We want a remote-controlled spider for children of 8 and up. It scuttles over the floor with eight legs going, blows cold mist from its mouth, lights its eyes and plays tunes. We sell online, 100,000 a year at about €30, so the spider may cost us €8 to make, without cells and handset. Returns eat that margin quickly. On toys like this they are mostly jammed or stripped drives and broken limbs, and couriers aren't gentle either.

The 2.4 GHz handset exists. It has forward, reverse, a straight routine and a circling routine, but no left or right. The child must still be able to turn the spider round in a 0.8 m hallway. It should do 0.2 m/s on hard floors, and the feet should sweep at least 20 mm or nobody will notice them. Stay within 340 mm wide, 280 long and 110 high, and under 450 g with cells. It runs on 4.5 V from ordinary alkaline cells and should play for 45 minutes. It holds 7 ml of water, filled without tools from our pipette, which has a 3 mm tip.

It has to pass EN 71 and the electric toy rules: cells only reachable with a tool, no finger on anything live, and an 0.85 m fall without bits coming off. A child will hold the legs while it runs, and that mustn't kill it. I'd like a black spider with a furry-looking back. We have the usual toy-trade suppliers: die casting, board assembly, springs, moulding in plastic and rubber, blow moulding, stamping, turned parts, sewing, painting and flocking, vacuum forming and packing.

---

**What the toy has to survive**

At the 450 g limit the spider weighs 4.4 N. The drive must move that at 0.2 m/s and swing eight legs. The hard cases come from the child: a leg held while it runs, the toy lifted by one claw, and a fall from 0.85 m. Water sits in the same body as the electronics. At €8 there is no room for a second motor.

**Legs that paddle, not walk**

True walking puts about 1.1 N on each of four feet. With the foot 125 mm from its hip, that is 0.14 N m per hip, or 0.55 N m in all, and each leg needs a lifting motion as well. A wheel of 14 mm radius needs about 7 mN m for the whole toy. So the spider rides on two wheels under the abdomen and a small one under the head. The claws end 10 mm above the floor and only swing.

**One motor for wheels and legs**

A brushed 130 motor lies across the abdomen. At 7,500 rpm under load, 0.2 m/s allows up to 55:1; I take about 41:1 for some margin. Two stages of 6.4:1 would put a 51-tooth wheel of module 0.5 on the axle. Its radius of about 13 mm nearly reaches the floor under a 28 mm tyre. Three stages, 8:32, 10:32 and 10:32, keep every wheel at 16.8 mm and give 40.96:1. The axle turns at 183 rpm, which is 0.27 m/s.

The motor's 0.7 mN m gives 0.7 × 41 × 0.73 = 21 mN m at the axle, or 1.5 N at the tyre, against a running load of 0.5 N. The gears are moulded acetal, and the two compound gears run dry on plain 2 mm pins. The gearbox is two ABS halves, split through all the shafts, so the train is laid in and closed with three screws.

**Eight legs from two eccentrics**

A crank for each leg would mean eight links. Instead, two eccentrics on the axle, half a turn apart, each push a 40 mm link and a sliding plate. Each plate moves the tails of four alternate rockers. A throw of 1.7 mm on a 16 mm tail swings a leg a little over 6 degrees each way at least, so a claw sweeps about 27 mm. Rockers, sliders and links are acetal for its low friction. An ABS retainer with four screws holds the upper trunnions and keeps the sliders down against links that slope at 16 degrees.

**When a child holds a leg**

A 15 N push on a claw becomes 15 × 125 / 16 = 117 N at the slider and, with 1.7 mm of throw, up to 0.2 N m at the axle. That is 25 N on a module 0.5 tooth. So the last gear is free on the axle and drives through six ramps under a light spring. With friction of 0.25 to 0.3 at ramps, teeth and bore, it slips at about 40 mN m, or 5 N on the tooth. This lies below the motor's stall, about 66 mN m at the axle, so the motor keeps turning when the toy is blocked running forward. In reverse, 55 % drive stalls at about 0.55 × 66 = 36 mN m, before the clutch slips, so the spring must be made lighter. The slip torque depends strongly on friction and must be measured.

Each leg is a separate ABS channel that snaps into its rocker. One shape fits all eight places, so there is one tool, and a broken leg can be replaced by post instead of a return, unless its peg has snapped off inside the rocker. Its 6.4 × 6 mm peg reaches 15 × 108 / 38.4 = 42 MPa at 15 N on the claw, about where ABS yields.

**Turning without a steering button**

A motor for each wheel would steer well, but it adds a motor and a driver that the handset can't command. Only the left wheel is driven; the right one runs free. The left wheel's off-centre push holds the front fork against a straight stop when the spider runs forward. In reverse it throws the fork over to a second stop at 35 degrees. With about 78 mm between front wheel and axle, the spider backs round a radius of about 110 mm. The controller backs at 55 % drive, about 0.18 m/s, because the fork stays over only up to about 0.21 m/s.

**Mist without heat or a pump**

Boiling off even 0.2 ml a minute takes 2,260 × 0.2 / 60 = 7.5 W, or 1.7 A from the cells, and it is hot. A perforated piezo disc makes cold mist from 1.5 W. A cotton wick feeds it from a tank in the head, so there is no pump.

The tank's section of about 660 mm² and depth of 11.8 mm give 7.8 ml, less about 0.7 ml for wick, sleeve and lid. Tank and lid are ABS and welded by ultrasound. The raised crest of the head is the filler's lid: its stopper sits in a silicone seal and pulls out by hand. A groove along the stopper lets air in as water leaves.

The disc runs at 80 V peak to peak, so the mouth narrows from 13 mm to a 7 mm throat. An 8.6 mm fingertip stops more than 1 mm short of the disc.

**Cells over the gearbox**

Motor, mist, sound and electronics draw 0.16 + 0.55 + 0.12 + 0.06 = 0.89 A. At that drain an AAA cell gives roughly 0.4 Ah, under half an hour; an AA gives about 1 Ah. Three AA cells lie lengthwise above the gearbox, which uses the height of the abdomen and puts weight over the rear wheels. Their box hangs on two 2.5 mm thick ears. A captive screw and a rear tab hold the cover.

**Shells, wires and assembly**

At 100,000 a year body and limbs are moulded, with 1.5 mm as the usual ABS wall for mass. Upper shell, crest and battery cover are flocked; belly and legs stay glossy. The belly carries drive, linkage and board. The upper shell carries tank, eyes and cells. No wire crosses a moving joint, and a spare loop in the tail lets the shell be lifted by 60 mm and unplugged. The four plugs all differ, so none can be swapped.

Front fork, wheel housing and speaker go on the belly first. The axle train is built apart and laid into the gearbox, which is screwed to the belly, followed by the board. Then come lower slider, rockers, upper slider, retainer and palps. The shells close with six screws from below, and then the legs snap in. Crest, cells and battery cover come last.

**Check against the brief**

- Size: met, about 301 × 247 × 99 mm as it stands, and about 260 mm long when a front leg swings fully forward.
- Mass: the budget was 355 g. I estimate 408 g for the pieces as drawn, which is under 450 g; to be weighed.
- Speed: 0.27 m/s calculated forward; to be tested. Missed in reverse, at about 0.18 m/s, for the sake of the steering. The buyer must say before release whether that is fast enough.
- Foot sweep: about 27 mm before play. At low speed, play of about 0.2 mm in each joint of the linkage can take several millimetres of it; to be tested.
- Turning in 0.8 m: about 0.6 m over the leg tips on paper. It relies on the fork swinging over; to be tested. The circling routine must run in reverse, the only way it curves.
- Water: met narrowly, about 7.1 ml when filled to the top. Some 1 ml lies below the wick and stays behind.
- Filling: met; the 3 mm tip passes the seal's bore of 4.8 mm.
- Play time: 1 / 0.89 h is 67 minutes on paper, against 45. What is lost when the cells can no longer feed the 3.3 V rail has to be worked out; to be tested.
- Cells behind a tool: met; the cover's captive screw needs a screwdriver.
- EN 71: not shown; the finished toy has to be tested to it.
- Live parts: the finger gap is met. The wet 80 V disc must be tested against the electric toy rules. Drops can bridge the gap, so the disc's wet foil is tied to the cells' negative pole and its live ring is lacquered; whether the coat damps the mist must be tried.
- Held legs: to be tested. The clutch covers most of the stroke. Near an eccentric's dead centre it gives no relief, and leg, rocker and slider take the push, which yield at about 15 N. The flexible leg described below must fold before that.
- Fall of 0.85 m: missed for a landing on one claw. The energy is 3.4 J, and a leg that yields at 15 N would need 230 mm of give. The crest may fly off too: stopping within 10 mm pulls its roughly 5 g with 85 × 0.05 = 4 N, and its stopper grips with only 4 to 12 N. It needs a catch that fingers can open. The rest is to be tested. The carton isn't in the model yet; it must hold the body, not the legs, and be tested for couriers. Before release, the leg must be moulded in a tough, flexible plastic such as TPU, so that it folds until the body lands, but onto a peg of ABS, since soft barbs would slip out of the rocker. That takes a second tool. How hard the plastic is, and how the peg is anchored in it, has to be worked out, and the leg's droop and its peg's hold must be tested.
- Cost: not costed; this must be done against the €8 before release. One motor, passive steering and one leg shape serve it.

Other trade-offs: ground clearance is 3 mm and one tyre drives, so a mat's edge can stop it. The wick can't be changed without taking the toy apart, so the leaflet asks for the tank to be emptied after play. The wick stays damp even so, and cold mist carries its germs into a child's lungs: hygiene is missed. Before release, the mist unit must be changed so that the wick can be taken out and the tank rinsed and dried. How it opens from outside, yet stays watertight and keeps fingers off the disc, has to be worked out. The vent groove may weep if the toy lies upside down with water in it, and the crest's peg slots lead into the shell, so the vent must be changed to hold water back. The model doesn't yet have the changes required before release to the clutch spring, crest, vent, legs and mist unit: its legs are all ABS, and its wick can't be taken out.

design.py (build123d, millimetres) builds the pieces and their assembly, and ends with product, the parts list, where each made piece names the folder of its shop programs. Its other words: bodies: what moves as one, the first standing still; joins: how the copies of a body hold; joints: a tree, each at 0 in the pose drawn; holds_by: the pair that keeps a setting, or hand, or load; stops: copies that meet at the end of a range; loops: pins that close a linkage; couples: gears, screws, belts and cables; rolls: how it runs on the floor; springs: their two ends; cables: drawn only; order: each copy with the way it comes from, and how far; show: about six seconds of the product at work; along: threaded on before the wire is fixed; yearly: how many are made in a year; spec: the ratings, loads, sizes and flows of such a product; drives: what moves each axis. Part 1 of 3:

FILE: design.py
"""Remote-controlled spray spider: a wheel under the abdomen pushes it, eight legs paddle, and the mouth blows mist."""

import math
from functools import cache

from build123d import *


# The head points to -x, the left side is -y, and x = 0 is the middle of the fan of legs.
WALL = 1.5
DRAFT, SHUT_OFF = 0.6, 3  # on walls, and on notches where the mould's halves meet
PLAY = 0.2  # running fits of mouldings, on the diameter
SIDES = (-1, 1)

# Tapping screws 2.3 x 8 and their bosses
SCREW_D, SCREW_L, SCREW_HEAD, SCREW_HEAD_H = 2.3, 8, 4.4, 1.9
PILOT, CLEAR, BOSS, COUNTERBORE = 1.9, 2.7, 4.6, 5
PILOT_DEPTH = 7.5

# Domes of the back: front, widest place, rear, half width, top, fullness, lean of the top
DOME_FOOT = 18
HEAD = (-45, -3.5, 45, 41.5, 75.5, 2.85, 3)
ABDOMEN = (28.5, 89, 149.5, 54.5, 97, 2.5, -5)
SEAM_Z, SEAM_SLOPE = 32, 2.75  # the seam between shell and belly falls toward the tail
RELIEF = 0.6  # the face and the flank panels stand this proud
FACE_X = -10
FLANK = [(49, 20), (55, 43), (72, 61), (94, 67), (116, 58), (129, 40), (132, 20)]

# Face
NOSE_X, NOSE_TILT, NOSE_WALL = -44.4, 1.5, 2  # the back of the apron, at the height of the mouth
NOSE_SIDE = [(-46.1, 42), (-44.3, 51), (-40.5, 59), (-35.2, 65)]
NOSE_FRONT = [(8.5, 17.5), (10, 25), (11.3, 36), (11.3, 48), (10.3, 66)]
MOUTH_Z, MOUTH_D, LAMP_Z = 31.7, 13, 20.8
FANG = [(12, 5.4, 1.1, 1.8), (15, 5.9, 2.3, 3.6), (19, 6.3, 3, 4.3), (22, 6.4, 2.9, 3.9), (24.6, 6.5, 2.5, 2.6)]  # z, y, half width, depth
APRON_RIB, LAMP_HOLE = (7.7, 8.9, -38.8, 19.5, 27), 3.8  # from y to y, back, foot, and where it has its full depth
EYE_AT, EYE_YAW, EYE_TILT, EYE_ROLL = (-25.6, 26.8, 50.2), 54, 15, 10
EYE_L, EYE_H, LENS_FLANGE = 22, 9.6, 1.2
SOCKET_FLOOR = [(-12.5, 0), (-7, 4.9), (1, 6.3), (9, 4.4), (12.5, 0), (7, -4.8), (0, -6), (-7, -4.4)]  # along the eye, and up
SOCKET_MOUTH, SOCKET_DEPTH = [(-38, 0), (-18, 12), (2, 17), (23, 16), (27, 2), (16, -11), (0, -14), (-18, -9)], 4.5
ORBIT, ORBIT_END = [(14.3, 50), (18.3, 45), (28.5, 38), (45, 36.5), (45, 57), (22, 57), (16.5, 54.5)], -16  # y and z of the hollow round an eye, and its rear x
BROW_X, BROW = -2, [(19, 37.4, 52), (33, 37.7, 57.5), (47, 37.4, 60), (61, 37.3, 60.5), (75, 37.4, 59.5)]  # angle from the nose, radius, z
LED_D, LED_L, LED_FLANGE, LED_LEGS, LED_LEAD, LED_SOCKET = 3, 5.2, 1, 1.25, 4, 3.1  # 3 mm lamp

# Crest of the head, which is the lid of the filler
CREST_RIDGE = [(-38, 63), (-34.5, 68), (-27.5, 74), (-13.5, 80.3), (1, 82.7), (15.5, 80.7), (26, 75.7), (32, 70)]
CREST_FALL = [(0, 0), (10, 3.1), (20, 7.2)]
CREST_PLAN = [(-35, 0), (-34.3, 7), (-31.5, 11.8), (-24, 15.8), (-10, 18.3), (5, 18.5), (19, 16.5), (27, 11), (30, 0)]
CREST_BEVEL = 1
CREST_PEGS, PEG_D, PEG_END, PEG_SLOT = [(10, -8), (10, 8)], 3, 71.5, (5.2, 3.4)  # loose guides
NAIL_X, NAIL_HALF, NAIL_Z = (28, 33.5), 6, 67.2  # the notch for a fingernail under the rear edge
VENT = (1, 0.7)  # width and depth of the groove along the stopper
FILLER_X, FILLER_TOP, FILLER_BORE, STOPPER_D, FILLER_FLANGE = -25, 62, 8.2, 5.2, 1.4
VENT_X = FILLER_X + (STOPPER_D - VENT[1]) / 2
CLIP_AT, CLIP_SLOT, WIRE_D = (18, 8), (55, 62), 1  # the slit rib that grips the head's six wires

# Battery cover on the back
SEAT_GAP = 0.05
COVER_EDGE = [(42, 23.5), (49, 30), (60, 33.2), (85, 35), (106, 34), (117, 30.5), (122.5, 23), (124, 15)]
COVER_FRONT, STRIP_HALF, PLATE_THICK, PLATE_BEVEL = 41.5, 15, 2.7, 1
COVER_NOTCH = [(49, 0), (48.5, 5), (43.5, 11.5), (42.5, STRIP_HALF + 1)]  # the front edge of the first scale
SCALE_ENDS, SCALE_THICK, SCALE_TILT = (59.5, 77, 93.5, 109, 124), 1, 3.6
KEEL_L, KEEL_D, KEEL_H, KEEL_BACK = 11, 7, 1.4, 3  # a knob on each scale but the first, behind the notch of the one before
COVER_SCREW_X, COVER_SEAT_Z, COVER_BOSS, COVER_BOSS_TOP = 49, 82, 7.6, 90
CAPTIVE_D, CAPTIVE_L, CAPTIVE_THREAD, CAPTIVE_NECK, CAPTIVE_HOLE = 2.5, 8, 3, 1.8, 2.1  # necked M2.5 screw, and the hole that keeps it
COVER_FLOOR_Z = COVER_SEAT_Z + CAPTIVE_THREAD + 0.3  # the thread draws back into the room under it
INSERT_D, INSERT_L = 3.5, 4  # brass insert M2.5
TAB_X, TAB_REACH, TAB_HALF = 121.5, 5, 5

# Bay for three AA cells (IEC LR6, 14.5 x 50.5 at most)
BAY_X, BAY_L, BAY_W, BAY_FLOOR, BAY_RIM = 83, 57, 46, 67.5, 80.5
CELL_D, CELL_L, CELL_PITCH = 14.3, 50.3, 15
CELL_Z = BAY_FLOOR + CELL_D / 2
BOX_SCREWS = [(BAY_X, side * 29) for side in SIDES]
BOX_EAR_W, BOX_EAR_T = 10, 2.5  # the two ears that the box and its cells hang on
SCALLOPS, SCALLOP_D = [(BAY_X + side * 13, side * BAY_W / 2) for side in SIDES], 18  # room for a fingertip beside the outer cells
CONTACT_T, CONTACT_W, CONTACT_TOP, TAG_W, TAG_L, TAG_HOLE = 0.5, 11, 12.8, 3.5, 6, 1.2
CONTACT_LIP = 0.7  # the ribs stand this far before a contact: a cell's cap, 1 high at least, reaches it, and its flat end doesn't
CELL_SPRING = (0.5, 4.8, BAY_L - CELL_L - 2 * CONTACT_T)  # wire, outside diameter, fitted length

# Belly: rows of inset from the dome's foot and height
TUB = [(10, 13), (3.2, 21), (2.7, 37)]
TUB_ROOM = [(10.7, 14.5), (4.7, 21.5), (4.1, 38)]
BOWL = [(18, 8), (11.5, 10.8), (5.5, 15.5), (1.8, 21.5), (0.5, 27), (0, 33)]
BOWL_ROOM = [(18.4, 9.5), (12.3, 12.1), (6.8, 16.4), (3.8, 22), (3.1, 28), (2.9, 34)]
LIP = 1.2
TUBES = [(-12, 0), (25.5, 0), (60, -33), (60, 33), (112, -33), (112, 33)]  # the shell's screws
TUBE_D, TUBE_TOP = 7.2, 58
SPEAKER_X, SPEAKER_Z, SPEAKER_D, SPEAKER_PADS = 57, 12, 28, (1.35, 8.9, 3.8)
SWITCH_AT, SWITCH_BODY, SWITCH_LEVER, SWITCH_TRAVEL = (116, -20.5), (12.7, 6.9, 8), (4, 3, 4), 4
BOARD_Z, BOARD_T = 18.6, 1.2
BOARD_PLAN = [(108, -26), (132, -26), (141, -12), (141, 12), (132, 26), (108, 26)]
BOARD_SCREWS, BOARD_REST = [(112, 22), (128, -20)], (131, 13)
JST = {  # pitch, body beyond the last pin, its back and its keyed side, height, height with the plug, hole
    "XH": (2.5, 2.45, -2.35, 3.4, 7, 9.8, 1), "PH": (2, 1.95, -1.7, 2.8, 6, 8, 0.75), "ZH": (1.5, 1.5, -1.3, 2.2, 4.5, 5.6, 0.73)}
SOCKETS = {  # series, ways, x, y, turn: no two plugs are alike
    "battery": ("XH", 2, 111.2, -12.6, 0), "motor": ("PH", 2, 111.5, -4.6, 0), "speaker": ("ZH", 2, 111.2, 2.8, 0), "head": ("PH", 6, 123, 22.8, -90)}
SWITCH_PITCH, SWITCH_HOLE = 4.7, 1.6

# Legs. Rows: x from the root discs, height of the parting line and of the top, half width at each, crown
LEG_DISC, LEG_DISC_Z, LEG_DISC_HALF, LEG_TIP_Z = 14.6, 22, 7.4, 10
THIGH = [(-7.3, 22, 28.8, 4.8, 4.4, 1.2), (1, 22, 38.8, 4.8, 4.1, 1.6), (7.5, 22, 45, 4.8, 4.1, 1.6), (13.3, 46, 50, 4.8, 4.3, 1.4), (14, 53.5, 55.2, 4.9, 4.6, 1), (31, 57.3, 64, 4.9, 4, 1)]
KNEE = [(14.2, 53.6, 56, 5.4, 4.9, 1.2), (38, 58.5, 74.6, 6.4, 4.6, 1.8)]
KNEE_EDGE = [(33, 72), (35.8, 65), (37.3, 58.4), (36, 52), (32.5, 47), (27.3, 43)]
SHIN = [(30, 57.3, 65.3, 4.6, 4.1, 1.5), (38, 58, 65.6, 4.5, 4.1, 1.5), (48, 55.5, 64.3, 4.5, 4.1, 1.5), (61, 51.6, 59.8, 4.4, 4, 1.5)]
CLAW = [(59, 52.4, 68.6, 5.5, 4.8, 2.2), (67, 48.6, 63, 5.3, 4.6, 2.3), (75, 43.2, 56, 4.9, 4.2, 2.4), (83, 35.3, 46.8, 4.3, 3.7, 2.5),
        (90, 26, 36.3, 3.6, 3.1, 2.5), (95, 17, 26.7, 3, 2.5, 2.5), (99, 7.7, 17, 2.5, 2.1, 2.3), (102, 0, 7.5, 2.1, 1.8, 2)]
THIGH_UNDER = [(0, 14.9), (6, 17), (12, 23), (18, 32.5), (23.3, 41.8)]
SHIN_UNDER = [(23.3, 41.8), (31, 44), (41, 46.4), (50, 47), (60, 46.4)]
CLAW_UNDER = [(59.4, 44.6), (69.5, 39.6), (80, 31.4), (89, 21.3), (95, 10)]
LEG_CHANNEL = [(-5, 12, 3.1), (-4.8, 29.1, 3.1), (1, 36.4, 3.1), (15, 49.5, 3.1), (16.5, 55.4, 3.4), (32, 67.6, 3.3), (32.6, 64, 2.7), (38, 64.1, 2.6), (48, 62.8, 2.5), (61.8, 57.9, 2.7), (62.5, 64.6, 3.6),
               (75, 54, 3.2), (83, 44.5, 2.7), (90, 33.6, 2.1), (94, 25, 1.5), (96.5, 18, 1)]  # x, ceiling, half width
LEG_WEBS, WEB_T = [(13, 22), (23, 39), (36, 44), (49, 46)], 1.3  # x and foot of the webs across the channel
LEG_PEG, PEG_SOLID, LEG_PEG_L = (6.4, 6), 8, 14  # width and height; its solid length bears the leg, and two prongs beyond it snap
PEG_FLARE = 0.5  # at its root; peg, rocker and slider yield at about 15 N on the claw, four times the weight
PRONGS, PEG_SLIT, BARB, BARB_L = 3.5, 1.6, 0.4, 1.7
PALP_AT, PALP_ANGLE, PALP_TIP_Z = (-57.4, 23.6), 25, 12
PALP_ROOT = [(-20.2, 26, 33.6, 3.6, 3.4, 0.8), (-11.5, 26, 33.9, 3.6, 3.4, 0.8)]
PALP_SHIN = [(-12, 26, 33, 2.8, 2.5, 0.8), (-1.5, 27, 33.8, 2.8, 2.5, 0.8)]
PALP_CLAW = [(-2.5, 27, 36.8, 3.4, 2.9, 1), (3, 25.5, 35, 3.2, 2.7, 1.1), (8, 21.5, 30.6, 2.7, 2.3, 1.3), (12.5, 14.5, 23, 2.1, 1.8, 1.4), (16.5, 5, 11, 1.5, 1.3, 1.4)]
PALP_UNDER = [(-2.5, 24), (4, 22), (9, 17.5), (12.3, 12)]
PALP_FOOT, PALP_NECK, PALP_GRIP = 21.5, 3.2, 2.6

# Leg rockers: pivot x, pivot y, and how far the leg points forward
HIPS = [(-21, 24, 35.5), (-7, 28, 12), (7, 28, -12), (22, 23.5, -29.5)]
ROCKER_Z, ROCKER_REACH, ROCKER_BOX, ROCKER_TAIL = 25, 24, 9.2, 16
TRUNNION, TRUNNION_L, TAIL_PIN, TAIL_T, TAIL_W = 4.6, 3, 3.5, 3, (8, 5.2)
SLIDER_GAP, SLIDER_T, SLIDER_SLOT = TAIL_T + 2 * PLAY, 2.4, 8.1  # from the rockers' middle plane to the plate
RETAINER_Z = ROCKER_Z + SLIDER_GAP + SLIDER_T + PLAY
RETAINER_SCREWS = [(x, side * y) for x, y in ((0, 29), (26, 14.5)) for side in SIDES]  # the rear pair holds the sliders down against the slanting links
RETAINER_WINDOW = (22, 44)
THROW, LINK_L, LINK_Y, LINK_T, ECCENTRIC_D, JOURNAL = 1.7, 40, 14.5, 2.6, 8.6, 4.4  # legs swing 6.5 to 7.8 degrees each way, and play adds 2 at speed
HOOK_R, HOOK_DROP = 4.4, 1.3  # the link's forked end, and how far its middle lies under the wrist pin
PIN_D, PIN_L, PIN_PRESS = 2, 8, 1.97  # holes for knurled pins
PINION_BORE = 1.9  # pressed on the plain 2 mm shaft of a 130 motor

# Wheels and gearbox; module 0.5, 8:32, 10:32, 10:32
AXLE_X, TYRE_D, TYRE_W, TRACK, RIM_D, TREAD_RIBS = 88, 28, 5.5, 59, 24, 40
AXLE_Z = TYRE_D / 2
AXLE_HEX, HEX_PRESS, HEX_SLIDE, AXLE_L, AXLE_BORE = 2, 1.92, 2.05, 62, 2.4
HUB_Y, HUB_GRIP, RIM_BEAD = LINK_Y + LINK_T / 2 + PLAY + 1.2, 9, 0.5  # the hubs reach in to the eccentrics
MODULE, MOTOR_TEETH, PINION_TEETH, WHEEL_TEETH, SHIFT, CENTRE_PLAY = 0.5, 8, 10, 32, 0.4, 0.05
WHEEL_TIP, TOOTH_ROOT = 1.2, 1.35  # in modules; contact ratio 1.2 at the motor and 1.4 after it, and over 1 with all play taken up
WHEEL_FACE, PINION_FACE, GEAR_BORE, GEAR_HUB, GEAR_HUB_L = 2.5, 4.3, 2.1, 3.8, 0.3
STAGE = MODULE * (PINION_TEETH + WHEEL_TEETH) / 2 + CENTRE_PLAY
SECOND_Z, FIRST_Z = AXLE_Z + STAGE, AXLE_Z + 2 * STAGE
MOTOR_Z = FIRST_Z + MODULE * (MOTOR_TEETH + WHEEL_TEETH) / 2 + CENTRE_PLAY
PINION_Y, FIRST_Y, SECOND_Y, OUTPUT_Y = -8.8, -8.5, -5.3, -1.4
OUTPUT_FACE, DOGS, DOG_H, DOG_RADII, CLUTCH_T = 3.2, 6, 0.6, (3.8, 6), 2.5
OUTPUT_HUB, OUTPUT_HUB_L = 4.2, 3.8  # reaches into the clutch, and keeps the sliding gear from cocking
CASE_HALF, CASE_DEPTH, CASE_FOOT, JOURNAL_Y, SHAFT_L = 11, 10.2, 4.7, 10.4, 22  # the room in the gearbox
CASE_SCREWS, CASE_PEGS = [(15.2, 30), (-15.2, 46), (14, 57.2)], [(-14.4, 30), (28.6, 51.5)]  # y, z
FOOT_AT, FOOT_Z, FOOT_T = (15.8, -7), 17, 2.6  # the rear foot from the axle; the front one lies opposite
SUMP_FLOOR, SUMP_HALF = 3.1, 19.4
MOTOR_D, MOTOR_FLATS, MOTOR_L, MOTOR_BOSS, MOTOR_TAB = 20.1, 15.1, 25, 6.1, 6.6  # size 130
CLUTCH_Y = OUTPUT_Y + OUTPUT_FACE + 0.1
CLUTCH_SPRING = (0.4, 3.3, JOURNAL_Y + OUTPUT_Y)
WRIST_X = AXLE_X - math.sqrt(LINK_L**2 - THROW**2 - (ROCKER_Z - AXLE_Z) ** 2)
STRIDE = 10  # the eccentrics stand this far past the middle of a stride
CRANK_TURN = 90 + math.degrees(math.atan2(ROCKER_Z - AXLE_Z, AXLE_X - WRIST_X)) + STRIDE

# Front wheel
FORK_X, FORK_D, FORK_Z, FORK_T, TRAIL, STEER, STOP_ANGLE = 5.3, 22, 14.3, 1.5, 5, 35, 12
FORK_PIN, FORK_TIP, FORK_GAP = 3, 35, 0.6  # the head stands on the tip of the fork's long pin, and the disc runs clear
FORK_POINT, FORK_DROP = 0.7, 0.4  # the flat on the pin's tip, and how far the fork sinks when the spider is lifted
CASTOR_D, CASTOR_W = 14, 3
HOUSING_X, HOUSING_HALF, HOUSING_Z = (-7, 22.4), 15.5, 3.6
HOUSING_SCREWS = [(19, side * 12.1) for side in SIDES]

# Mist unit
TANK_X, TANK_L, TANK_HALF, TANK_Z, TANK_CORNER, TANK_WALL = -32.3, 13.3, 12, (20.8, 57), 3, 1.5
TANK_WAIST = (10.4, 28.4)  # half width and top of the narrow foot, which the front rockers' tails pass
TANK_SCREWS, TANK_EAR_Z = [(-12, side * 8.5) for side in SIDES], 52
LID_LIP, DIRECTOR = (0.1, 1.2), (0.6, 0.35)  # play and depth of the lid's lip; width and height of the ridge that melts in the weld
LID_T = 1  # thinner than the tank, so that the sliders and the front rockers' tails pass it with all their play
LID_RIB_Z, LID_RIB_T, LID_RIB_H = (21.5, 25, 35), 1, 2.05  # the rib on the lid's back: foot, end of its lead-in and top; thickness; height
SEAL_D, SEAL_T, SEAL_ROOM, DISC_D, DISC_T, WICK_D, WICK_L = 19.6, 3, 2.5, 16, 0.6, 8, 8
CLAMP_SCREW_Y, LAMP_X, THROAT_D, THROAT_L = 13.8, -42.2, 7, 2
DISC_BACK = TANK_X - SEAL_ROOM / 2 + DISC_T / 2
WICK_SPRING = (0.3, 6, TANK_X + TANK_L - DISC_BACK - WICK_L)


def tan(degrees):
    return math.tan(math.radians(degrees))


def polar(radius, degrees):
    return radius * math.cos(math.radians(degrees)), radius * math.sin(math.radians(degrees))


def post(d, root, tip, x=0, y=0, draft=DRAFT):
    """A boss or core pin along z: d across at its tip, and wider toward its root by the draft."""
    place = Plane((x, y, root), x_dir=(1, 0, 0), z_dir=(0, 0, tip - root))
    if not draft:
        return Solid.make_cylinder(d / 2, abs(tip - root), place)
    return Solid.make_cone(d / 2 + abs(tip - root) * tan(draft), d / 2, abs(tip - root), place)


def pilot(mouth, end, x, y):
    """The cored hole for a tapping screw; it starts a little outside its boss."""
    start = mouth + math.copysign(0.5, mouth - end)
    return post(PILOT - 2 * abs(end - start) * tan(DRAFT), start, end, x, y)


def lead_in(d, z, way, by=0.3):
    """The chamfer at the mouth of a bore of d on the z axis; way points into the bore."""
    return post(d - 0.6, z - way * 0.1, z + way * (by + 0.3), draft=45)


def grown(points, by):
    """The polygon with every side moved outward."""
    sides = list(zip(points, points[1:] + points[:1]))
    sense = math.copysign(1, sum(a[0] * b[1] - a[1] * b[0] for a, b in sides))
    normals = [Vector(b[1] - a[1], a[0] - b[0]).normalized() * sense for a, b in sides]
    return [tuple(Vector(p) + (m + n) * (by / (1 + m.dot(n))))[:2] for p, m, n in zip(points, normals[-1:] + normals, normals)]


def prism(points, root, tip, draft=DRAFT):
    """A wall or pocket along z: the polygon at its tip, and wider toward its root by the draft."""
    ends = ((grown(points, abs(tip - root) * tan(draft)), root), (points, tip))
    return Solid.make_loft([Wire.make_polygon([(x, y, z) for x, y in outline]) for outline, z in ends], ruled=True)


def block(x0, x1, y0, y1, root, tip, draft=DRAFT):
    return prism([(x0, y0), (x1, y0), (x1, y1), (x0, y1)], root, tip, draft)


def hexagon(flats, z0, z1):
    return prism([polar(flats / math.sqrt(3), 60 * k) for k in range(6)], z0, z1, 0)


def both_sides(half):
    """A symmetric outline from its half at y >= 0."""
    return half + [(x, -y) for x, y in reversed(half) if y]


def across(sketch, half):
    """A side view, x and z, drawn out to both sides."""
    return Solid.extrude(Plane.XZ.offset(half) * sketch.face(), (0, 2 * half, 0))


def under_seam(lift=0):
    return Pos(0, 0, SEAM_Z + lift) * Rot(0, SEAM_SLOPE, 0) * block(-100, 200, -100, 100, -60, 0, 0)


def egg(shape, inset, z, size=1, shift=0):
    """The level outline of a dome."""
    front, mid, rear, half = shape[:4]
    ring = [polar(1, 15 * k + 7.5) for k in range(24)]
    length = lambda c: (rear - front) / 2 + (rear + front - 2 * mid) / 2 * c - inset
    return Wire(Edge.make_spline([Vector(mid + shift + size * length(c) * c, size * (half - inset) * s, z) for c, s in ring], periodic=True, parameters=list(range(25))))


@cache
def dome(shape, grow=0, wide=None):
    """Head or abdomen as a solid, larger all round by grow; wide sets the growth of the width apart."""
    front, mid, rear, half, top, full, lean = shape
    plan, rings = (front, mid, rear, half + (0 if wide is None else wide - grow)), []
    for k in range(15):
        c, s = polar(1, 86 * k / 14)
        reach = (c**full + s**full) ** (-1 / full)
        rings.append(egg(plan, -grow, DOME_FOOT + (top + grow - DOME_FOOT) * reach * s, reach * c, lean * (reach * s) ** 2))
    return Solid.make_loft(rings)


def dome_height(shape, x):
    """Where the middle line of a dome lies at x."""
    return max(point.Z for point, _ in dome(shape).find_intersection_points(Axis((x, 0, 0), (0, 0, 1))))


@cache
def head_skin(grow=0):
    """The head with its raised face, which leaves a hollow round each eye."""
    face = dome(HEAD, grow + RELIEF) & block(-60, FACE_X - 1.5 + grow, -50, 50, 10, 90, 1.5)
    orbits = [Plane.YZ * prism([(side * y, z) for y, z in ORBIT], -50, ORBIT_END) for side in SIDES]
    return dome(HEAD, grow) + (face - orbits)


def eye_plane(side):
    """The floor of an eye socket: x along the eye, z out of the head."""
    back, out = polar(1, EYE_YAW)
    level, up = polar(1, EYE_TILT)
    plane = Plane((EYE_AT[0], side * EYE_AT[1], EYE_AT[2]), x_dir=(out, side * back, 0), z_dir=(-back * level, side * out * level, up))
    return Plane(plane.location * Rot(0, 0, -side * EYE_ROLL))


def nose_plane():
    """The back of the apron: x across, y up, z into the head, from the middle of the mouth."""
    return Plane((NOSE_X, 0, MOUTH_Z), x_dir=(0, 1, 0), z_dir=(1, 0, -tan(NOSE_TILT)))


def almond(length, height):
    with BuildSketch() as outline:
        with BuildLine():
            for side in SIDES:
                ThreePointArc((-length / 2, 0), (0, side * height / 2), (length / 2, 0))
        make_face()
    return outline.sketch


def eye_seat(side, depth):
    """The flat behind an eye socket that the lens lies on; below the eye it follows the socket's slope."""
    return eye_plane(side) * Solid.make_cone(30, 50, 12, Plane((0, -side * 22.7, -depth)))


def eye_hole(side):
    """Runs straight across the spider, the way that its slide leaves the mould."""
    outline = eye_plane(side).offset(-WALL) * almond(EYE_L + 0.6, EYE_H + 0.8).face()
    return Solid.extrude(outline.translate((0, -side * 0.3, 0)), (0, side * 3, 0))


def nose(inset):
    """The strip down the face, or the room behind it."""
    foot = (NOSE_X - NOSE_WALL + inset - MOUTH_Z * tan(NOSE_TILT), 0)
    curve = [(x + inset, z - inset * (z - NOSE_SIDE[0][1]) / 25) for x, z in NOSE_SIDE]
    curve[0] = (foot[0] + curve[0][1] * tan(NOSE_TILT), curve[0][1])
    with BuildSketch() as side_view:
        with BuildLine():
            Line(foot, curve[0])
            Spline(*curve, tangents=((tan(NOSE_TILT), 1), (1, 1)))
            Polyline(curve[-1], (curve[-1][0], 0), foot)
        make_face()
    front = [(NOSE_FRONT[2][0] - inset, 10), (NOSE_FRONT[-1][0] - inset, 70)] if inset else NOSE_FRONT
    outline = front + [(-y, z) for y, z in reversed(front)]
    return across(side_view.sketch, 20) & (Plane.YZ * prism(outline, -30, -50, 0 if inset else DRAFT))


def brow(side):
    """The ridge over an eye, which ends in a corner at the temple."""
    spot = lambda angle, radius, z: (BROW_X - polar(radius, angle)[0], side * polar(radius, angle)[1], z)
    return Solid.make_loft([Wire.make_polygon([spot(a, r, z), spot(a, r - 13, z + 10), spot(a + 3, r + 0.5, z - 12)]) for a, r, z in BROW])


def fang(side):
    rings = []
    for z, y, half, depth in FANG:
        a, b = Vector(side * y - half, z - MOUTH_Z, 0), Vector(side * y + half, z - MOUTH_Z, 0)
        out = Vector(0, 0, -depth * 4 / 3)
        rings.append(Wire([Edge.make_bezier(a, a + out + (0.2, 0, 0), b + out - (0.2, 0, 0), b), Edge.make_line(b, a)]))
    return nose_plane() * Solid.make_loft(rings)


def apron_rib(side):
    """Stands behind the apron beside the mouth, and ties the fangs to the face."""
    y0, y1, back, foot, knee = APRON_RIB
    with BuildSketch() as side_view:
        Polygon((NOSE_X - 1, foot), (back, knee), (back + 0.5, 64), (NOSE_X - 1, 64), align=None)
    return block(-50, -30, *sorted((side * y0, side * y1)), 64, foot) & across(side_view.sketch, 20) & nose(0.5)


def funnel():
    """Leads the pipette, and what drips from it, into the tank."""
    return post(STOPPER_D + 0.6, 75, FILLER_TOP, FILLER_X, 0, 8)


def make_upper_shell():
    """Head and abdomen in one moulding, flocked outside."""
    with BuildSketch() as flank:
        with BuildLine():
            Spline(*FLANK)
            Line(FLANK[-1], FLANK[0])
        make_face()
    x0, x1, half = BAY_X - BAY_L / 2, BAY_X + BAY_L / 2, BAY_W / 2
    with BuildPart() as room:
        add(dome(HEAD, -WALL))
        add([eye_seat(side, WALL) for side in SIDES], mode=Mode.SUBTRACT)
        add([dome(ABDOMEN, -WALL), nose(NOSE_WALL)])
        bosses = [post(BOSS, 99, TUBE_TOP, x, y) for x, y in TUBES]
        bosses += [post(BOSS, 99, TANK_EAR_Z + WALL, x, y) for x, y in TANK_SCREWS]
        bosses += [post(BOSS, 99, BAY_RIM, x, y) for x, y in BOX_SCREWS]
        bosses += [block(NAIL_X[0] - WALL, NAIL_X[1], -NAIL_HALF - WALL, NAIL_HALF + WALL, 80, NAIL_Z - WALL)]
        bosses += [post(2 * INSERT_D, 99, COVER_SEAT_Z - INSERT_L - 1, COVER_SCREW_X), block(38, x0 - 1, -5.6, 5.6, 99, COVER_SEAT_Z - WALL)]
        bosses += [block(x0 - WALL, x1 + WALL, -half - WALL, half + WALL, 105, BAY_RIM), *[post(SCALLOP_D + 2 * WALL, 105, BAY_RIM, x, y) for x, y in SCALLOPS]]  # skirt of the bay
        bosses += [post(FILLER_BORE + 2, 80, FILLER_TOP + FILLER_FLANGE - 0.2, FILLER_X)]  # bears on the filler's seal
        cx, cy = CLIP_AT
        bosses += [block(cx - 0.6, cx + 0.6, cy - 3.5, cy + 3.5, 80, CLIP_SLOT[0]) - block(cx - 2, cx + 2, cy - WIRE_D / 2, cy + WIRE_D / 2, CLIP_SLOT[0] - 1, CLIP_SLOT[1], 0)]
        add(bosses, mode=Mode.SUBTRACT)
    with BuildPart() as shell:
        add([head_skin(), dome(ABDOMEN), nose(0)])
        add(dome(ABDOMEN, RELIEF) & (across(flank.sketch, 70) - block(0, 200, -30, 30, 0, 99, 0)))  # flank panels
        add(under_seam() & (nose_plane() * block(-90, 90, -60, 60, 0, 250, 0)), mode=Mode.SUBTRACT)
        add([feature(side) for feature in (fang, brow) for side in SIDES])
        for side in SIDES:
            rings = [Wire(Edge.make_spline([Vector(x, -side * y, z) for x, y in outline], periodic=True, parameters=list(range(9)))) for outline, z in ((SOCKET_FLOOR, 0), (SOCKET_MOUTH, SOCKET_DEPTH))]
            add(eye_plane(side) * Solid.make_loft(rings, ruled=True), mode=Mode.SUBTRACT)
        add(room.part, mode=Mode.SUBTRACT)
        add([apron_rib(side) for side in SIDES])
        holes = [eye_hole(side) for side in SIDES]
        holes += [Plane.YZ * post(d, -50, NOSE_X + 1, 0, z, 0) for d, z in ((MOUTH_D, MOUTH_Z), (LAMP_HOLE, LAMP_Z))]
        lugs = [block(x - 1.4, x + 1.4, y - 3.2, y + 3.2, 106, BAY_RIM - 2) for x in (x0, x1) for y in (-CELL_PITCH / 2, CELL_PITCH / 2)]  # keep the contacts down
        holes += [block(x0, x1, -half, half, BAY_RIM - 1, 105) - lugs, *[post(SCALLOP_D - 0.5, BAY_RIM - 1, 105, x, y) for x, y in SCALLOPS], funnel()]
        holes += [block(TAB_X - 4.5, SCALE_ENDS[-1], -TAB_HALF - 0.4, TAB_HALF + 0.4, 80, 99)]
        holes += [block(x - PEG_SLOT[0] / 2, x + PEG_SLOT[0] / 2, y - PEG_SLOT[1] / 2, y + PEG_SLOT[1] / 2, PEG_END - 1, 80, 0) for x, y in CREST_PEGS]
        holes += [block(*NAIL_X, -NAIL_HALF, NAIL_HALF, 80, NAIL_Z)]
        holes += [block(36, COVER_SCREW_X + COVER_BOSS / 2 + 0.3, -4.1, 4.1, 99, COVER_SEAT_Z), post(INSERT_D, 90, COVER_SEAT_Z - INSERT_L, COVER_SCREW_X, 0, 0), post(CLEAR, 90, 75, COVER_SCREW_X, 0, 0)]
        holes += [pilot(TUBE_TOP, TUBE_TOP + (15 if y else 9), x, y) for x, y in TUBES]
        holes += [pilot(TANK_EAR_Z + WALL, TANK_EAR_Z + 16, x, y) for x, y in TANK_SCREWS]
        holes += [pilot(BAY_RIM, BAY_RIM + PILOT_DEPTH - 0.4, x, y) for x, y in BOX_SCREWS]
        add(holes, mode=Mode.SUBTRACT)
    return shell.part


@cache
def roof(drop):
    """The two slopes of the crest."""
    slopes = []
    for side in SIDES:
        rings = []
        for y, fall in CREST_FALL:
            line = [Vector(x, side * y, z - fall - drop) for x, z in CREST_RIDGE]
            rings.append(Wire([Edge.make_spline(line), *Wire.make_polygon([line[-1], (line[-1].X, side * y, 45), (line[0].X, side * y, 45), line[0]], close=False).edges()]))
        slopes.append(Solid.make_loft(rings))
    return slopes[0] + slopes[1]


def crest_outline(inset):
    outline = grown(both_sides(CREST_PLAN), -inset)
    return Solid.make_loft([Wire(Edge.make_spline([Vector(x, y, z) for x, y in grown(outline, more)], periodic=True)) for z, more in ((50, 0.3), (90, -0.4))], ruled=True)


def make_crest():
    """The ridged plate on the head. Only its stopper's grip in the soft seal holds it, with 4 to 12 N; a groove along the stopper lets air into the tank."""
    end = FILLER_TOP - 3.5
    with BuildPart() as crest:
        add(roof(0) & crest_outline(0) & block(-50, 50, 0, 40, 40, 99, 0))
        chamfer(crest.edges().filter_by_position(Axis.Y, 5, 40).sort_by(Axis.Z)[-1], CREST_BEVEL)
        mirror(about=Plane.XZ)
        add(roof(WALL + 0.2) & crest_outline(2.2), mode=Mode.SUBTRACT)
        add(head_skin(SEAT_GAP), mode=Mode.SUBTRACT)
        pegs = [post(d, 85, z + 1, x, y) + post(d - 0.8, z + 1, z, x, y, math.degrees(math.atan(0.4)))
                for d, z, x, y in [(STOPPER_D, end, FILLER_X, 0), *[(PEG_D, PEG_END, x, y) for x, y in CREST_PEGS]]]
        add([peg & roof(0.5) for peg in pegs])
        groove = VENT_X - VENT[1] / 2
        add([post(1.8, end - 1, 75, FILLER_X) & roof(WALL + 0.5), block(groove, groove + 2, -VENT[0] / 2, VENT[0] / 2, end - 1, FILLER_TOP + 4)], mode=Mode.SUBTRACT)
    return crest.part


def scale_edge(x=None):
    """The rear edge of a scale, from the left to the right; without x, the notch in front of the first."""
    half = [(x - 1.5, 0), (x, 2.5), (x, 7), (x - 5.5, 13), (x - 6, STRIP_HALF + 1)] if x else COVER_NOTCH
    return [(px, -py) for px, py in reversed(half[1:])] + half


def keel(x):
    """A knob in the middle of a scale, lying along the back."""
    slope = math.degrees(math.atan2(dome_height(ABDOMEN, x + 1) - dome_height(ABDOMEN, x - 1), 2)) + SCALE_TILT
    with BuildPart() as knob:
        with BuildSketch():
            Ellipse(KEEL_L / 2, KEEL_D / 2)
            split(bisect_by=Plane.XZ)
        revolve(axis=Axis.X)
    return Pos(x, 0, dome_height(ABDOMEN, x) + SCALE_THICK) * Rot(0, -slope, 0) * Pos(0, 0, KEEL_H - KEEL_D / 2) * Rot(-90, 0, 0) * knob.part


def make_battery_cover():
    """Two raised plates with a row of five scales between them; a captive screw in front, a tab behind."""
    rings = []
    for z, more in ((65, 0.35), (110, -0.45)):
        *edge, corner = [Vector(x, y, z) for x, y in grown([*COVER_EDGE, (COVER_FRONT, STRIP_HALF)], more)]
        rings.append(Wire([Edge.make_spline(edge), Edge.make_line(edge[-1], corner), Edge.make_line(corner, edge[0])]))
    plates = Solid.make_loft(rings, ruled=True)
    edges = [scale_edge()] + [scale_edge(x) for x in SCALE_ENDS[:-1]] + [[(SCALE_ENDS[-1] - 0.45, side * (STRIP_HALF + 1)) for side in SIDES]]
    strip = block(30, 140, -STRIP_HALF - 0.6, STRIP_HALF + 0.6, 65, 110, 0)
    with BuildPart() as cover:
        add(dome(ABDOMEN, PLATE_THICK, 0.2) & plates)
        chamfer(cover.faces().sort_by(Axis.Z)[-1].edges(), PLATE_BEVEL)
        mirror(about=Plane.XZ)
        for front, rear in zip(edges, edges[1:]):
            x = min(px for px, _ in front)
            skin = dome(ABDOMEN, SCALE_THICK).rotate(Axis((x, 0, dome_height(ABDOMEN, x)), (0, 1, 0)), -SCALE_TILT)
            add(skin & (prism(front + rear[::-1], 65, 110) & strip))
        add([post(COVER_BOSS, COVER_SEAT_Z, COVER_BOSS_TOP, COVER_SCREW_X), *[keel(x + KEEL_BACK) for x in SCALE_ENDS[:-1]]])
        add(dome(ABDOMEN, SEAT_GAP), mode=Mode.SUBTRACT)
        add(post(COVER_BOSS - 0.3, 95, COVER_SEAT_Z, COVER_SCREW_X) & dome(ABDOMEN, 0.7))
        add([post(COUNTERBORE, 99, COVER_FLOOR_Z + WALL, COVER_SCREW_X), post(CAPTIVE_HOLE, 80, 90, COVER_SCREW_X, 0, 0), post(CAPTIVE_D + 0.7, 80, COVER_FLOOR_Z, COVER_SCREW_X)], mode=Mode.SUBTRACT)
        with BuildSketch(Plane.XZ):  # the tab
            Polygon(*tab_outline(), align=None)
        extrude(amount=TAB_HALF, both=True)
        for x in (BAY_X - 14, BAY_X + 14):  # ribs that keep the cells down
            add(block(x - 0.5, x + 0.5, -16, 16, 99, CELL_Z + CELL_D / 2 + 0.4) & dome(ABDOMEN, 0.7))
    return cover.part


def tab_outline():
    end = SCALE_ENDS[-1] - 0.2
    top = lambda x, under: (x, dome_height(ABDOMEN, x) - under)
    return [top(TAB_X, -0.7), top(end, -0.7), top(end, 2.2), top(TAB_X + TAB_REACH, 2.35), top(TAB_X + TAB_REACH, 3.7), top(TAB_X, 4)]


def make_eye_lens():
    with BuildPart() as lens:
        with BuildSketch():
            add(almond(EYE_L, EYE_H))
            split(bisect_by=Plane.XZ, keep=Keep.BOTTOM)
        revolve(axis=Axis.X, revolution_arc=180)
        with BuildSketch():  # flange
            Ellipse(EYE_L / 2 + 1.2, EYE_H / 2 + 1.2)
        extrude(amount=-LENS_FLANGE)
        add(post(LED_SOCKET, -LENS_FLANGE, 3.2, draft=0), mode=Mode.SUBTRACT)
        add([post(2.6, -LENS_FLANGE, 2.2, side * 4.2) for side in SIDES], mode=Mode.SUBTRACT)
    return lens.part


def limb(rows, ruled=False, flank=1.1):
    """A length of leg: widest at its parting line, with a rounded back. Its underside is cut afterwards."""
    rings = []
    for x, part, top, wide, narrow, crown in rows:
        low, foot, shoulder = part - 45, wide - 45 * tan(flank), top - crown
        sides = Wire.make_polygon([(x, -narrow, shoulder), (x, -wide, part), (x, -foot, low), (x, foot, low), (x, wide, part), (x, narrow, shoulder)], close=False)
        back = Edge.make_bezier(*[(x, narrow * k, shoulder + crown * rise) for k, rise in ((1, 0), (0.97, 0.85), (0.7, 0.95), (0, 1.25), (-0.7, 0.95), (-0.97, 0.85), (-1, 0))])
        rings.append(Wire([*sides.edges(), back]))
    return Solid.make_loft(rings, ruled)


def channel(rows):
    """The room inside a leg, open below."""
    foot = lambda top, half: half + top * tan(DRAFT)
    return Solid.make_loft([Wire.make_polygon([(x, -half, top), (x, half, top), (x, foot(top, half), 0), (x, -foot(top, half), 0)]) for x, top, half in rows], ruled=True)


def disc_room():
    """Cores out the root discs from below."""
    return block(-4, 4, WALL + 0.1 - LEG_DISC_HALF, LEG_DISC_HALF - WALL - 0.1, 10, LEG_DISC_Z + 4)


def make_leg():
    """One moulding from the peg to the tip of the claw; its origin lies on the floor under the root discs."""
    root, r = THIGH[0][0], LEG_DISC / 2
    with BuildSketch() as upper:
        with BuildLine():
            ThreePointArc((root, LEG_DISC_Z), (-5, LEG_DISC_Z - 5), THIGH_UNDER[0])
            Spline(*THIGH_UNDER)
            Spline(*SHIN_UNDER)
            Polyline(SHIN_UNDER[-1], (SHIN_UNDER[-1][0], 80), (root + 1, 80), (root, LEG_DISC_Z))
        make_face()
    with BuildSketch() as shield:
        with BuildLine():
            Spline(*KNEE_EDGE)
            Polyline(KNEE_EDGE[-1], (KNEE[0][0] - 1, KNEE[0][1] + 0.5), (KNEE[0][0] - 1, KNEE_EDGE[0][1]), KNEE_EDGE[0])
        make_face()
    with BuildSketch() as claw:
        with BuildLine():
            Spline(*CLAW_UNDER)
            Polyline(CLAW_UNDER[-1], (110, LEG_TIP_Z), (110, 75), (61.5, 75), (CLAW[0][0] + 0.2, CLAW[0][1]), CLAW_UNDER[0])
        make_face()
    with BuildPart() as leg:
        add([limb(THIGH, True) & across(upper.sketch, 10), limb(SHIN) & across(upper.sketch, 10)])
        add(limb(KNEE, True, 3) & across(shield.sketch, 10))
        add(limb(CLAW, flank=1.5) & across(claw.sketch, 10))
        with BuildSketch(Plane.XY.offset(LEG_DISC_Z)) as discs:
            with BuildLine():
                Polyline((0, 2), (r - 0.1, 2), (r - 0.1, LEG_DISC_HALF - 1.2))
                RadiusArc((r - 0.1, LEG_DISC_HALF - 1.2), (r - 1, LEG_DISC_HALF - 0.3), -1)
                Polyline((r - 1, LEG_DISC_HALF - 0.3), (0, LEG_DISC_HALF), (0, 2))
            make_face()
            mirror(about=Plane.XZ)
        revolve(axis=Axis((0, 0, LEG_DISC_Z), (0, 1, 0)))
        add(channel(LEG_CHANNEL) - [block(x - WEB_T / 2, x + WEB_T / 2, -6, 6, 70, foot) for x, foot in LEG_WEBS], mode=Mode.SUBTRACT)
        add(disc_room(), mode=Mode.SUBTRACT)
        add(post(2.4, 70, 65.2, 40.5, 0, 0), mode=Mode.SUBTRACT)  # the round mark behind the knee
        tip, half, step, prong = root - LEG_PEG_L, LEG_PEG[0] / 2, root - PEG_SOLID, PRONGS / 2
        catch = tip + BARB_L - 0.05
        with BuildSketch(Plane.XY.offset(ROCKER_Z)):  # the barbs' backs lean 20 degrees: a pull of about 40 N takes a leg out
            Polygon(*both_sides([(root + 1, half + PEG_FLARE), (root, half + PEG_FLARE), (root - PEG_FLARE, half), (step + 0.4, half), (step, half - 0.4), (step, prong), (catch, prong),
                                 (catch - BARB * tan(20), prong + BARB), (tip + 1.1, prong + BARB), (tip, prong - 0.2)]), align=None)
            with Locations((tip, 0)):
                SlotOverall(2 * (LEG_PEG_L - PEG_SOLID + 0.5), PEG_SLIT, mode=Mode.SUBTRACT)
            with Locations((root - PEG_SOLID / 2, 0)):
                Circle(PEG_SLIT / 2, mode=Mode.SUBTRACT)
        extrude(amount=LEG_PEG[1] / 2, both=True)
    return leg.part


def make_palp():
    """A short feeler; its neck drops into a notch of the belly, and the shell keeps it there."""
    root = PALP_ROOT[0][0]
    with BuildSketch() as side_view:
        with BuildLine():
            Spline(*PALP_UNDER)
            Polyline(PALP_UNDER[-1], (20, PALP_TIP_Z), (20, 40), (root + 0.2, 40), (root, PALP_ROOT[0][1]), (root + 0.1, PALP_FOOT), (PALP_ROOT[1][0], PALP_FOOT + 0.5), PALP_UNDER[0])
        make_face()
    with BuildPart() as palp:
        add([limb(PALP_ROOT, True), limb(PALP_SHIN, True), limb(PALP_CLAW)])
        add(across(side_view.sketch, 10), mode=Mode.INTERSECT)
        add(channel([(root + 1.6, 31.5, 1.2), (-1, 32, 1.2), (3, 32.6, 1.2), (8, 27.8, 0.9), (10.5, 23, 0.7)]), mode=Mode.SUBTRACT)
        add(block(root - PALP_GRIP - 0.4, root + 0.5, -PALP_NECK / 2, PALP_NECK / 2, PALP_FOOT, 33.6))
        add(block(root - PALP_GRIP - 1.6, root - PALP_GRIP, -3, 3, PALP_FOOT, 26))  # head behind the belly's wall
    return palp.part


def hip_place(side, hip, turn=0):
    """From a rocker's pivot on the floor, x runs out along its leg."""
    x, y, angle = hip
    return Pos(x, side * y, 0) * Rot(0, 0, side * (90 + angle + turn))


def palp_place(side):
    return Pos(PALP_AT[0], side * PALP_AT[1], 0) * Rot(0, 0, 180 - side * PALP_ANGLE)


def basin(shape, rows, ruled=False):
    return Solid.make_loft([egg(shape, inset, z) for inset, z in rows], ruled)


def stop_sector(start, end, z0, z1, depth=2.2):
    """A piece of the fork's rim between two angles."""
    angles = (start, (start + end) / 2, end)
    outline = [polar(FORK_D / 2 + 2, a) for a in angles] + [polar(FORK_D / 2 - depth, a) for a in reversed(angles)]
    return prism(outline, z0, z1, 0)


def belly_notches():
    """Where the legs, the palps and the mouth pass through the belly's rim."""
    root = PALP_ROOT[0][0]
    half = ROCKER_BOX / 2
    flare = prism(both_sides([(2, half + 0.3), (14.5, half + 2.7)]), 40, ROCKER_Z - half - 0.5, SHUT_OFF) - post(TRUNNION + 2.6, 5, ROCKER_Z - half - 0.1)
    notches = [hip_place(side, hip) * flare for side in SIDES for hip in HIPS]
    for place in map(palp_place, SIDES):
        notches += [place * block(root - 5, root + 1, -PALP_NECK / 2 - 0.1, PALP_NECK / 2 + 0.1, 40, PALP_FOOT, SHUT_OFF)]
        notches += [place * block(root - 0.05, root + 3, -3.8, 3.8, 40, PALP_FOOT - 0.2, SHUT_OFF)]
    return notches + [block(-46, -35, -APRON_RIB[1] - 0.2, APRON_RIB[1] + 0.2, 40, LAMP_Z - 3.2, SHUT_OFF)]

def make_belly():
    """The glossy tray that carries the drive, the legs and the board."""
    floor, deck, pocket = BOWL[0][1], TUB[0][1], FORK_Z + FORK_T + FORK_GAP
    hub, rest = ROCKER_Z - ROCKER_BOX / 2 - 0.1, ROCKER_Z - SLIDER_GAP - SLIDER_T - 0.1
    feet = [(AXLE_X + side * FOOT_AT[0], side * FOOT_AT[1]) for side in SIDES]
    pivots = [(x, side * y) for side in SIDES for x, y, _ in HIPS]
    sump = CASE_DEPTH + WALL + 0.3
    sx, sy = SWITCH_AT
    guard = Plane.XZ * post(24, -40, 40, AXLE_X, AXLE_Z + 2, 0)
    with BuildPart() as room:
        add([basin(HEAD, TUB_ROOM, True), basin(ABDOMEN, BOWL_ROOM)])
        add(block(AXLE_X - sump, AXLE_X + sump, WALL - SUMP_HALF, SUMP_HALF - WALL, 11, SUMP_FLOOR + 1.4))
    with BuildPart() as belly:
        add([basin(HEAD, TUB, True), dome(ABDOMEN, -WALL - 0.2) & block(0, 160, -60, 60, 22, 40, 0)])
        add(under_seam(LIP), mode=Mode.INTERSECT)
        add(basin(ABDOMEN, BOWL) & under_seam())
        add(block(AXLE_X - sump - WALL, AXLE_X + sump + WALL, -SUMP_HALF, SUMP_HALF, floor + 1, SUMP_FLOOR))
        for y in (TRACK / 2 - TYRE_W / 2 - 1.6, TRACK / 2 + TYRE_W / 2 + 1.6):  # guards beside the wheels
            for side in SIDES:
                add(guard & block(70, 110, side * y - 0.6, side * y + 0.6, floor + 1, 3))
        add(room.part, mode=Mode.SUBTRACT)
        # posts and seats inside
        posts = [post(TUBE_D, 5, TUBE_TOP, x, y, 0.5) for x, y in TUBES]
        posts += [post(TRUNNION + 2.6, 5, hub, x, y) for x, y in pivots]
        posts += [hip_place(side, hip) * block(0, 11, -0.6, 0.6, 5, hub - 0.6) for side in SIDES for hip in HIPS]
        posts += [post(BOSS, 5, RETAINER_Z, x, y) for x, y in RETAINER_SCREWS]
        posts += [post(BOSS, floor, FOOT_Z, x, y) for x, y in feet]
        posts += [post(BOSS, 5, BOARD_Z, x, y) for x, y in BOARD_SCREWS] + [post(2.6, 5, BOARD_Z, *BOARD_REST)]
        posts += [block(x - 0.6, x + 0.6, -8, 8, 5, rest) for x, _ in TUBES[:2]]
        posts += [block(WRIST_X - 7, WRIST_X + 3, side * LINK_Y - 0.6, side * LINK_Y + 0.6, 5, rest) for side in SIDES]  # keep the links' forks on the wrist pins
        posts += [post(FORK_D + 0.8 + 2 * WALL, 5, pocket + WALL, FORK_X), post(FORK_PIN + 3, 5, FORK_TIP + WALL, FORK_X)]
        posts += [block(TANK_X + TANK_L - 3.2, TANK_X + TANK_L - 2, -6, 6, 5, TANK_Z[0] - 0.3)]  # under the tank, when the stopper is pushed in
        posts += [post(SPEAKER_D + 2.8, 5, SPEAKER_Z + 1.5, SPEAKER_X) - post(SPEAKER_D - 3.5, 20, 0, SPEAKER_X)]
        posts += [block(sx - 7.9, sx + 7.9, sy - 5, sy + 5, 5, BOARD_Z - 5) - block(sx - 6.7, sx + 6.7, sy - 3.8, sy + 3.8, 20, 0)]
        root = PALP_ROOT[0][0]
        posts += [palp_place(side) * block(root - PALP_GRIP + 0.2, root - 1, -3.4, 3.4, 5, 26) for side in SIDES]
        solid = basin(HEAD, [(inset + 0.8, z + 0.8) for inset, z in TUB], True) + basin(ABDOMEN, [(inset + 0.8, z + 0.8) for inset, z in BOWL]) + block(-38, 130, -40, 40, 24, 70, 0)
        add(posts[0].fuse(*posts[1:]) & solid)
        holes = [post(COUNTERBORE - 0.2, 0, TUBE_TOP - WALL, x, y, 0.5) for x, y in TUBES]
        holes += [post(CLEAR, TUBE_TOP - 3, TUBE_TOP + 1, x, y, 0) for x, y in TUBES]
        holes += [post(TRUNNION + PLAY, hub + 1, hub - TRUNNION_L, x, y, 0) + post(TRUNNION - 0.2, hub, deck + WALL, x, y) for x, y in pivots]
        holes += [pilot(RETAINER_Z, deck + 3, x, y) for x, y in RETAINER_SCREWS]
        holes += [pilot(FOOT_Z, FOOT_Z - PILOT_DEPTH + 0.5, x, y) for x, y in feet]
        holes += [pilot(BOARD_Z, BOARD_Z - PILOT_DEPTH + 0.5, x, y) for x, y in BOARD_SCREWS]
        holes += [post(CLEAR, 10, 18, x, y, 0) for x, y in HOUSING_SCREWS]
        holes += [post(FORK_D + 0.8, 10, pocket, FORK_X) - Pos(FORK_X, 0, 0) * stop_sector(180 - STOP_ANGLE / 2, 180 + STOP_ANGLE / 2, FORK_Z, 20), post(FORK_PIN + PLAY, 10, FORK_TIP + 0.02, FORK_X)]
        holes += [post(SPEAKER_D + 0.2, 16, SPEAKER_Z, SPEAKER_X)]
        holes += [post(2.2, 5, 11.5, SPEAKER_X + px, py, 0) for ring, count in ((0, 1), (4.4, 6), (8.8, 12)) for px, py in (polar(ring, 360 * k / count) for k in range(count))]
        holes += [block(sx - 4.5, sx + 4.5, sy - 2, sy + 2, 5, 12, 0)]
        holes += [block(AXLE_X - 14.2, AXLE_X + 14.2, side * TRACK / 2 - 3.5, side * TRACK / 2 + 3.5, 13, 5, 0) for side in SIDES]
        holes += belly_notches() + [block(-50, -13, *sorted((side * 6, side * 45)), 45, 30) - under_seam() for side in SIDES]  # no lip under the eyes
        add(holes, mode=Mode.SUBTRACT)
    return belly.part


# Leg linkage, drive and mist unit


def make_rocker():
    """Socket for a leg, two trunnions, and a tail whose pin runs in a slider. Every second rocker lies upside down."""
    half, mouth, waist = ROCKER_BOX / 2, ROCKER_REACH + THIGH[0][0], TAIL_W[0] / 2 + 0.05
    catch, window = mouth - LEG_PEG_L + BARB_L, PRONGS / 2 + BARB + 0.3
    with BuildPart() as rocker:
        for side in SIDES:
            add(prism(both_sides([(mouth - 0.06, half), (7, half), (2, waist), (-1.2, waist), (-3.2, waist - 2)]), 0, side * half))
            add(post(TRUNNION, 0, side * (half + TRUNNION_L), draft=0))
        chamfer([e for e in rocker.edges() if abs(e.center().Z) > half + TRUNNION_L - 0.01], 0.3)
        with BuildSketch(Plane.XY.offset(-PLAY)):
            Polygon(*both_sides([(0, TAIL_W[0] / 2), (-ROCKER_TAIL, TAIL_W[1] / 2)]), align=None)
            with Locations((-ROCKER_TAIL, 0)):
                Circle(TAIL_W[1] / 2)
        extrude(amount=-TAIL_T)
        add(post(TAIL_PIN, -TAIL_T, -SLIDER_GAP - SLIDER_T, -ROCKER_TAIL, 0, 0))
        chamfer(rocker.edges().filter_by_position(Axis.X, -ROCKER_TAIL - 2, -ROCKER_TAIL + 2).group_by(Axis.Z)[0], 0.3)
        add(post(2.2, -10, 10, draft=0), mode=Mode.SUBTRACT)
        add(block(catch - BARB_L - 0.3, catch, -window, window, -6, 6, 0), mode=Mode.SUBTRACT)  # the barbs spring into this window
        add(rocker_bore(), mode=Mode.SUBTRACT)
    return rocker.part


def rocker_bore():
    """The socket with its flared mouth, and the throat behind it that the prongs pass."""
    mouth, throat = ROCKER_REACH + THIGH[0][0], PRONGS / 2 + 0.05
    wide, high = (size / 2 + 0.05 for size in LEG_PEG)
    socket = block(-wide, wide, -high, high, mouth + 1, mouth - PEG_SOLID - 0.3, 0.5) + block(-wide, wide, -high, high, mouth + 0.1, mouth - PEG_FLARE, 45)
    return Plane.YZ * (socket + block(-throat, throat, -high + 0.02, high - 0.02, mouth - PEG_SOLID, mouth - LEG_PEG_L + BARB_L - 0.5, 0.5))


def lower_group(side, k):
    """The first and third leg on the left go with the second and fourth on the right."""
    return (side < 0) == (k % 2 == 0)


def make_slider():
    """Drawn as the lower one, about the rockers' middle plane; turned over it is the upper one."""
    top, bottom, lug = -SLIDER_GAP, -SLIDER_GAP - SLIDER_T, LINK_T / 2 + PLAY
    front, rear = TUBES[0][0], TUBES[1][0]
    outer, inner, bridge = -LINK_Y - lug - 2.4, -LINK_Y + lug + 2.4, WRIST_X - HOOK_R - 0.9
    with BuildPart() as slider:
        with BuildSketch(Plane.XY.offset(bottom)):
            Polygon((front - 3.3, -17.2), (8, -17.2), (16, -9), (35.3, -9), (bridge - 2, outer), (bridge, outer), (bridge, inner + 3), (rear + 11, 7.5),
                    (25, 7.5), (18, 15.4), (2, 17.2), (front + 3, 17.2), (front - 3.3, 8), align=None)
            for k, (x, y, angle) in enumerate(HIPS):
                along, side = polar(ROCKER_TAIL, angle), -1 if lower_group(-1, k) else 1
                with Locations((x + along[1], side * (y - along[0] + 0.25))):
                    SlotCenterToCenter(1 + abs(along[1]) / 4, TAIL_PIN + PLAY, rotation=90, mode=Mode.SUBTRACT)
        extrude(amount=SLIDER_T)
        for side in SIDES:
            add(block(front - 2, rear + 7, side * (SLIDER_SLOT / 2 + 1) - 0.6, side * (SLIDER_SLOT / 2 + 1) + 0.6, top, -0.05))  # runners, on which the other slider lies
            y = -LINK_Y + side * (lug + 1.2)
            add(block(bridge - 1.9, WRIST_X + 2.8, y - 1.1, y + 1.1, bottom, 2.8))
        runner, ear = (rear + 6.8, -SLIDER_SLOT / 2 - 1), (bridge - 1.5, -LINK_Y + lug + 1.2)
        add(prism([(x, y + side * 0.6) for side, ends in zip(SIDES, ((runner, ear), (ear, runner))) for x, y in ends], top, -0.3))  # stiffens the arm
        with BuildSketch(Plane.XY.offset(bottom)):
            with Locations((front - 2, 0)):
                SlotCenterToCenter(4 + 2 * THROW + 1, SLIDER_SLOT)
            with Locations((rear, 0), (FORK_X, 0)):
                SlotCenterToCenter(2 * THROW + 1, SLIDER_SLOT)
        extrude(amount=SLIDER_T, mode=Mode.SUBTRACT)
        add(wrist_hole(), mode=Mode.SUBTRACT)
    return slider.part


def wrist_hole(reach=5):
    return Plane.XZ * post(PIN_PRESS, LINK_Y - 5, LINK_Y + reach, WRIST_X, 0, 0)


def make_retainer():
    """Holds the rockers' upper trunnions, and the sliders under it."""
    hub = ROCKER_Z + ROCKER_BOX / 2 + 0.3
    pivots = [(x, side * y) for side in SIDES for x, y, _ in HIPS]
    with BuildPart() as retainer:
        with BuildSketch(Plane.XY.offset(RETAINER_Z)) as plate:
            Polygon(*both_sides([(-16, 19), (-25.3, 19.7), (-25.3, 27.5), (-9, 33), (9, 33), (26.5, 27), (30, 15), (32, 6)]), align=None)
            fillet(plate.vertices(), 2)
            with Locations(*TUBES[:2]):
                Circle(TUBE_D / 2 + 0.45, mode=Mode.SUBTRACT)
            with Locations((TUBES[0][0] - 4, 0)):
                Rectangle(8, TUBE_D - 1, mode=Mode.SUBTRACT)
            with Locations((6.5, 0)):
                RectangleRounded(*RETAINER_WINDOW, 4, mode=Mode.SUBTRACT)
        extrude(amount=WALL)
        add([post(TRUNNION + 2.6, RETAINER_Z, hub, x, y) for x, y in pivots])
        add([post(TRUNNION + PLAY, hub - 1, RETAINER_Z + 3, x, y, 0) for x, y in pivots], mode=Mode.SUBTRACT)
        add([post(CLEAR, hub, RETAINER_Z + 3, x, y, 0) for x, y in RETAINER_SCREWS], mode=Mode.SUBTRACT)
    return retainer.part


def make_link():
    """Its small end is a fork, open upward, that the slider's wrist pin drops into."""
    slot = (PIN_D + PLAY) / 2
    with BuildPart() as link:
        with BuildSketch():
            Circle(ECCENTRIC_D / 2 + 1.5)
            Polygon((0, -2.6), (LINK_L, -2.6), (LINK_L, 2), (0, 2.6), align=None)
            with Locations((LINK_L, -HOOK_DROP)):
                Circle(HOOK_R)
            Circle((ECCENTRIC_D + PLAY) / 2, mode=Mode.SUBTRACT)
            with Locations((LINK_L, 0)):
                Circle(slot, mode=Mode.SUBTRACT)
                Polygon((slot, 0), (slot, 0.6), (slot + 1.2, 4), (-slot - 1.2, 4), (-slot, 0.6), (-slot, 0), align=None, mode=Mode.SUBTRACT)
        extrude(amount=LINK_T / 2, both=True)
    return link.part


def make_eccentric():
    """The axle's journal, the eccentric for one link, and a flange that keeps the link on. It slides on the axle, and the clutch's spring holds it
    against the wheel's hub; two pins of the press's nest take the cored holes, and set the pair half a turn apart."""
    cheek, flange = CASE_HALF + WALL + 0.5 - JOURNAL_Y, LINK_Y + LINK_T / 2 + PLAY - JOURNAL_Y
    with BuildPart() as eccentric:
        add([post(JOURNAL, cheek, 0, draft=0), post(ECCENTRIC_D, flange, cheek, THROW, 0, 0), post(ECCENTRIC_D + 2, flange, HUB_Y - JOURNAL_Y, THROW, 0, 0)])
        chamfer(eccentric.edges().group_by(Axis.Z)[0], 0.2)
        add([hexagon(HEX_SLIDE, -1, 10), lead_in(HEX_SLIDE, 0, 1), post(2.8, flange + 2, cheek + 1.2, THROW + 1.7)], mode=Mode.SUBTRACT)
    return eccentric.part
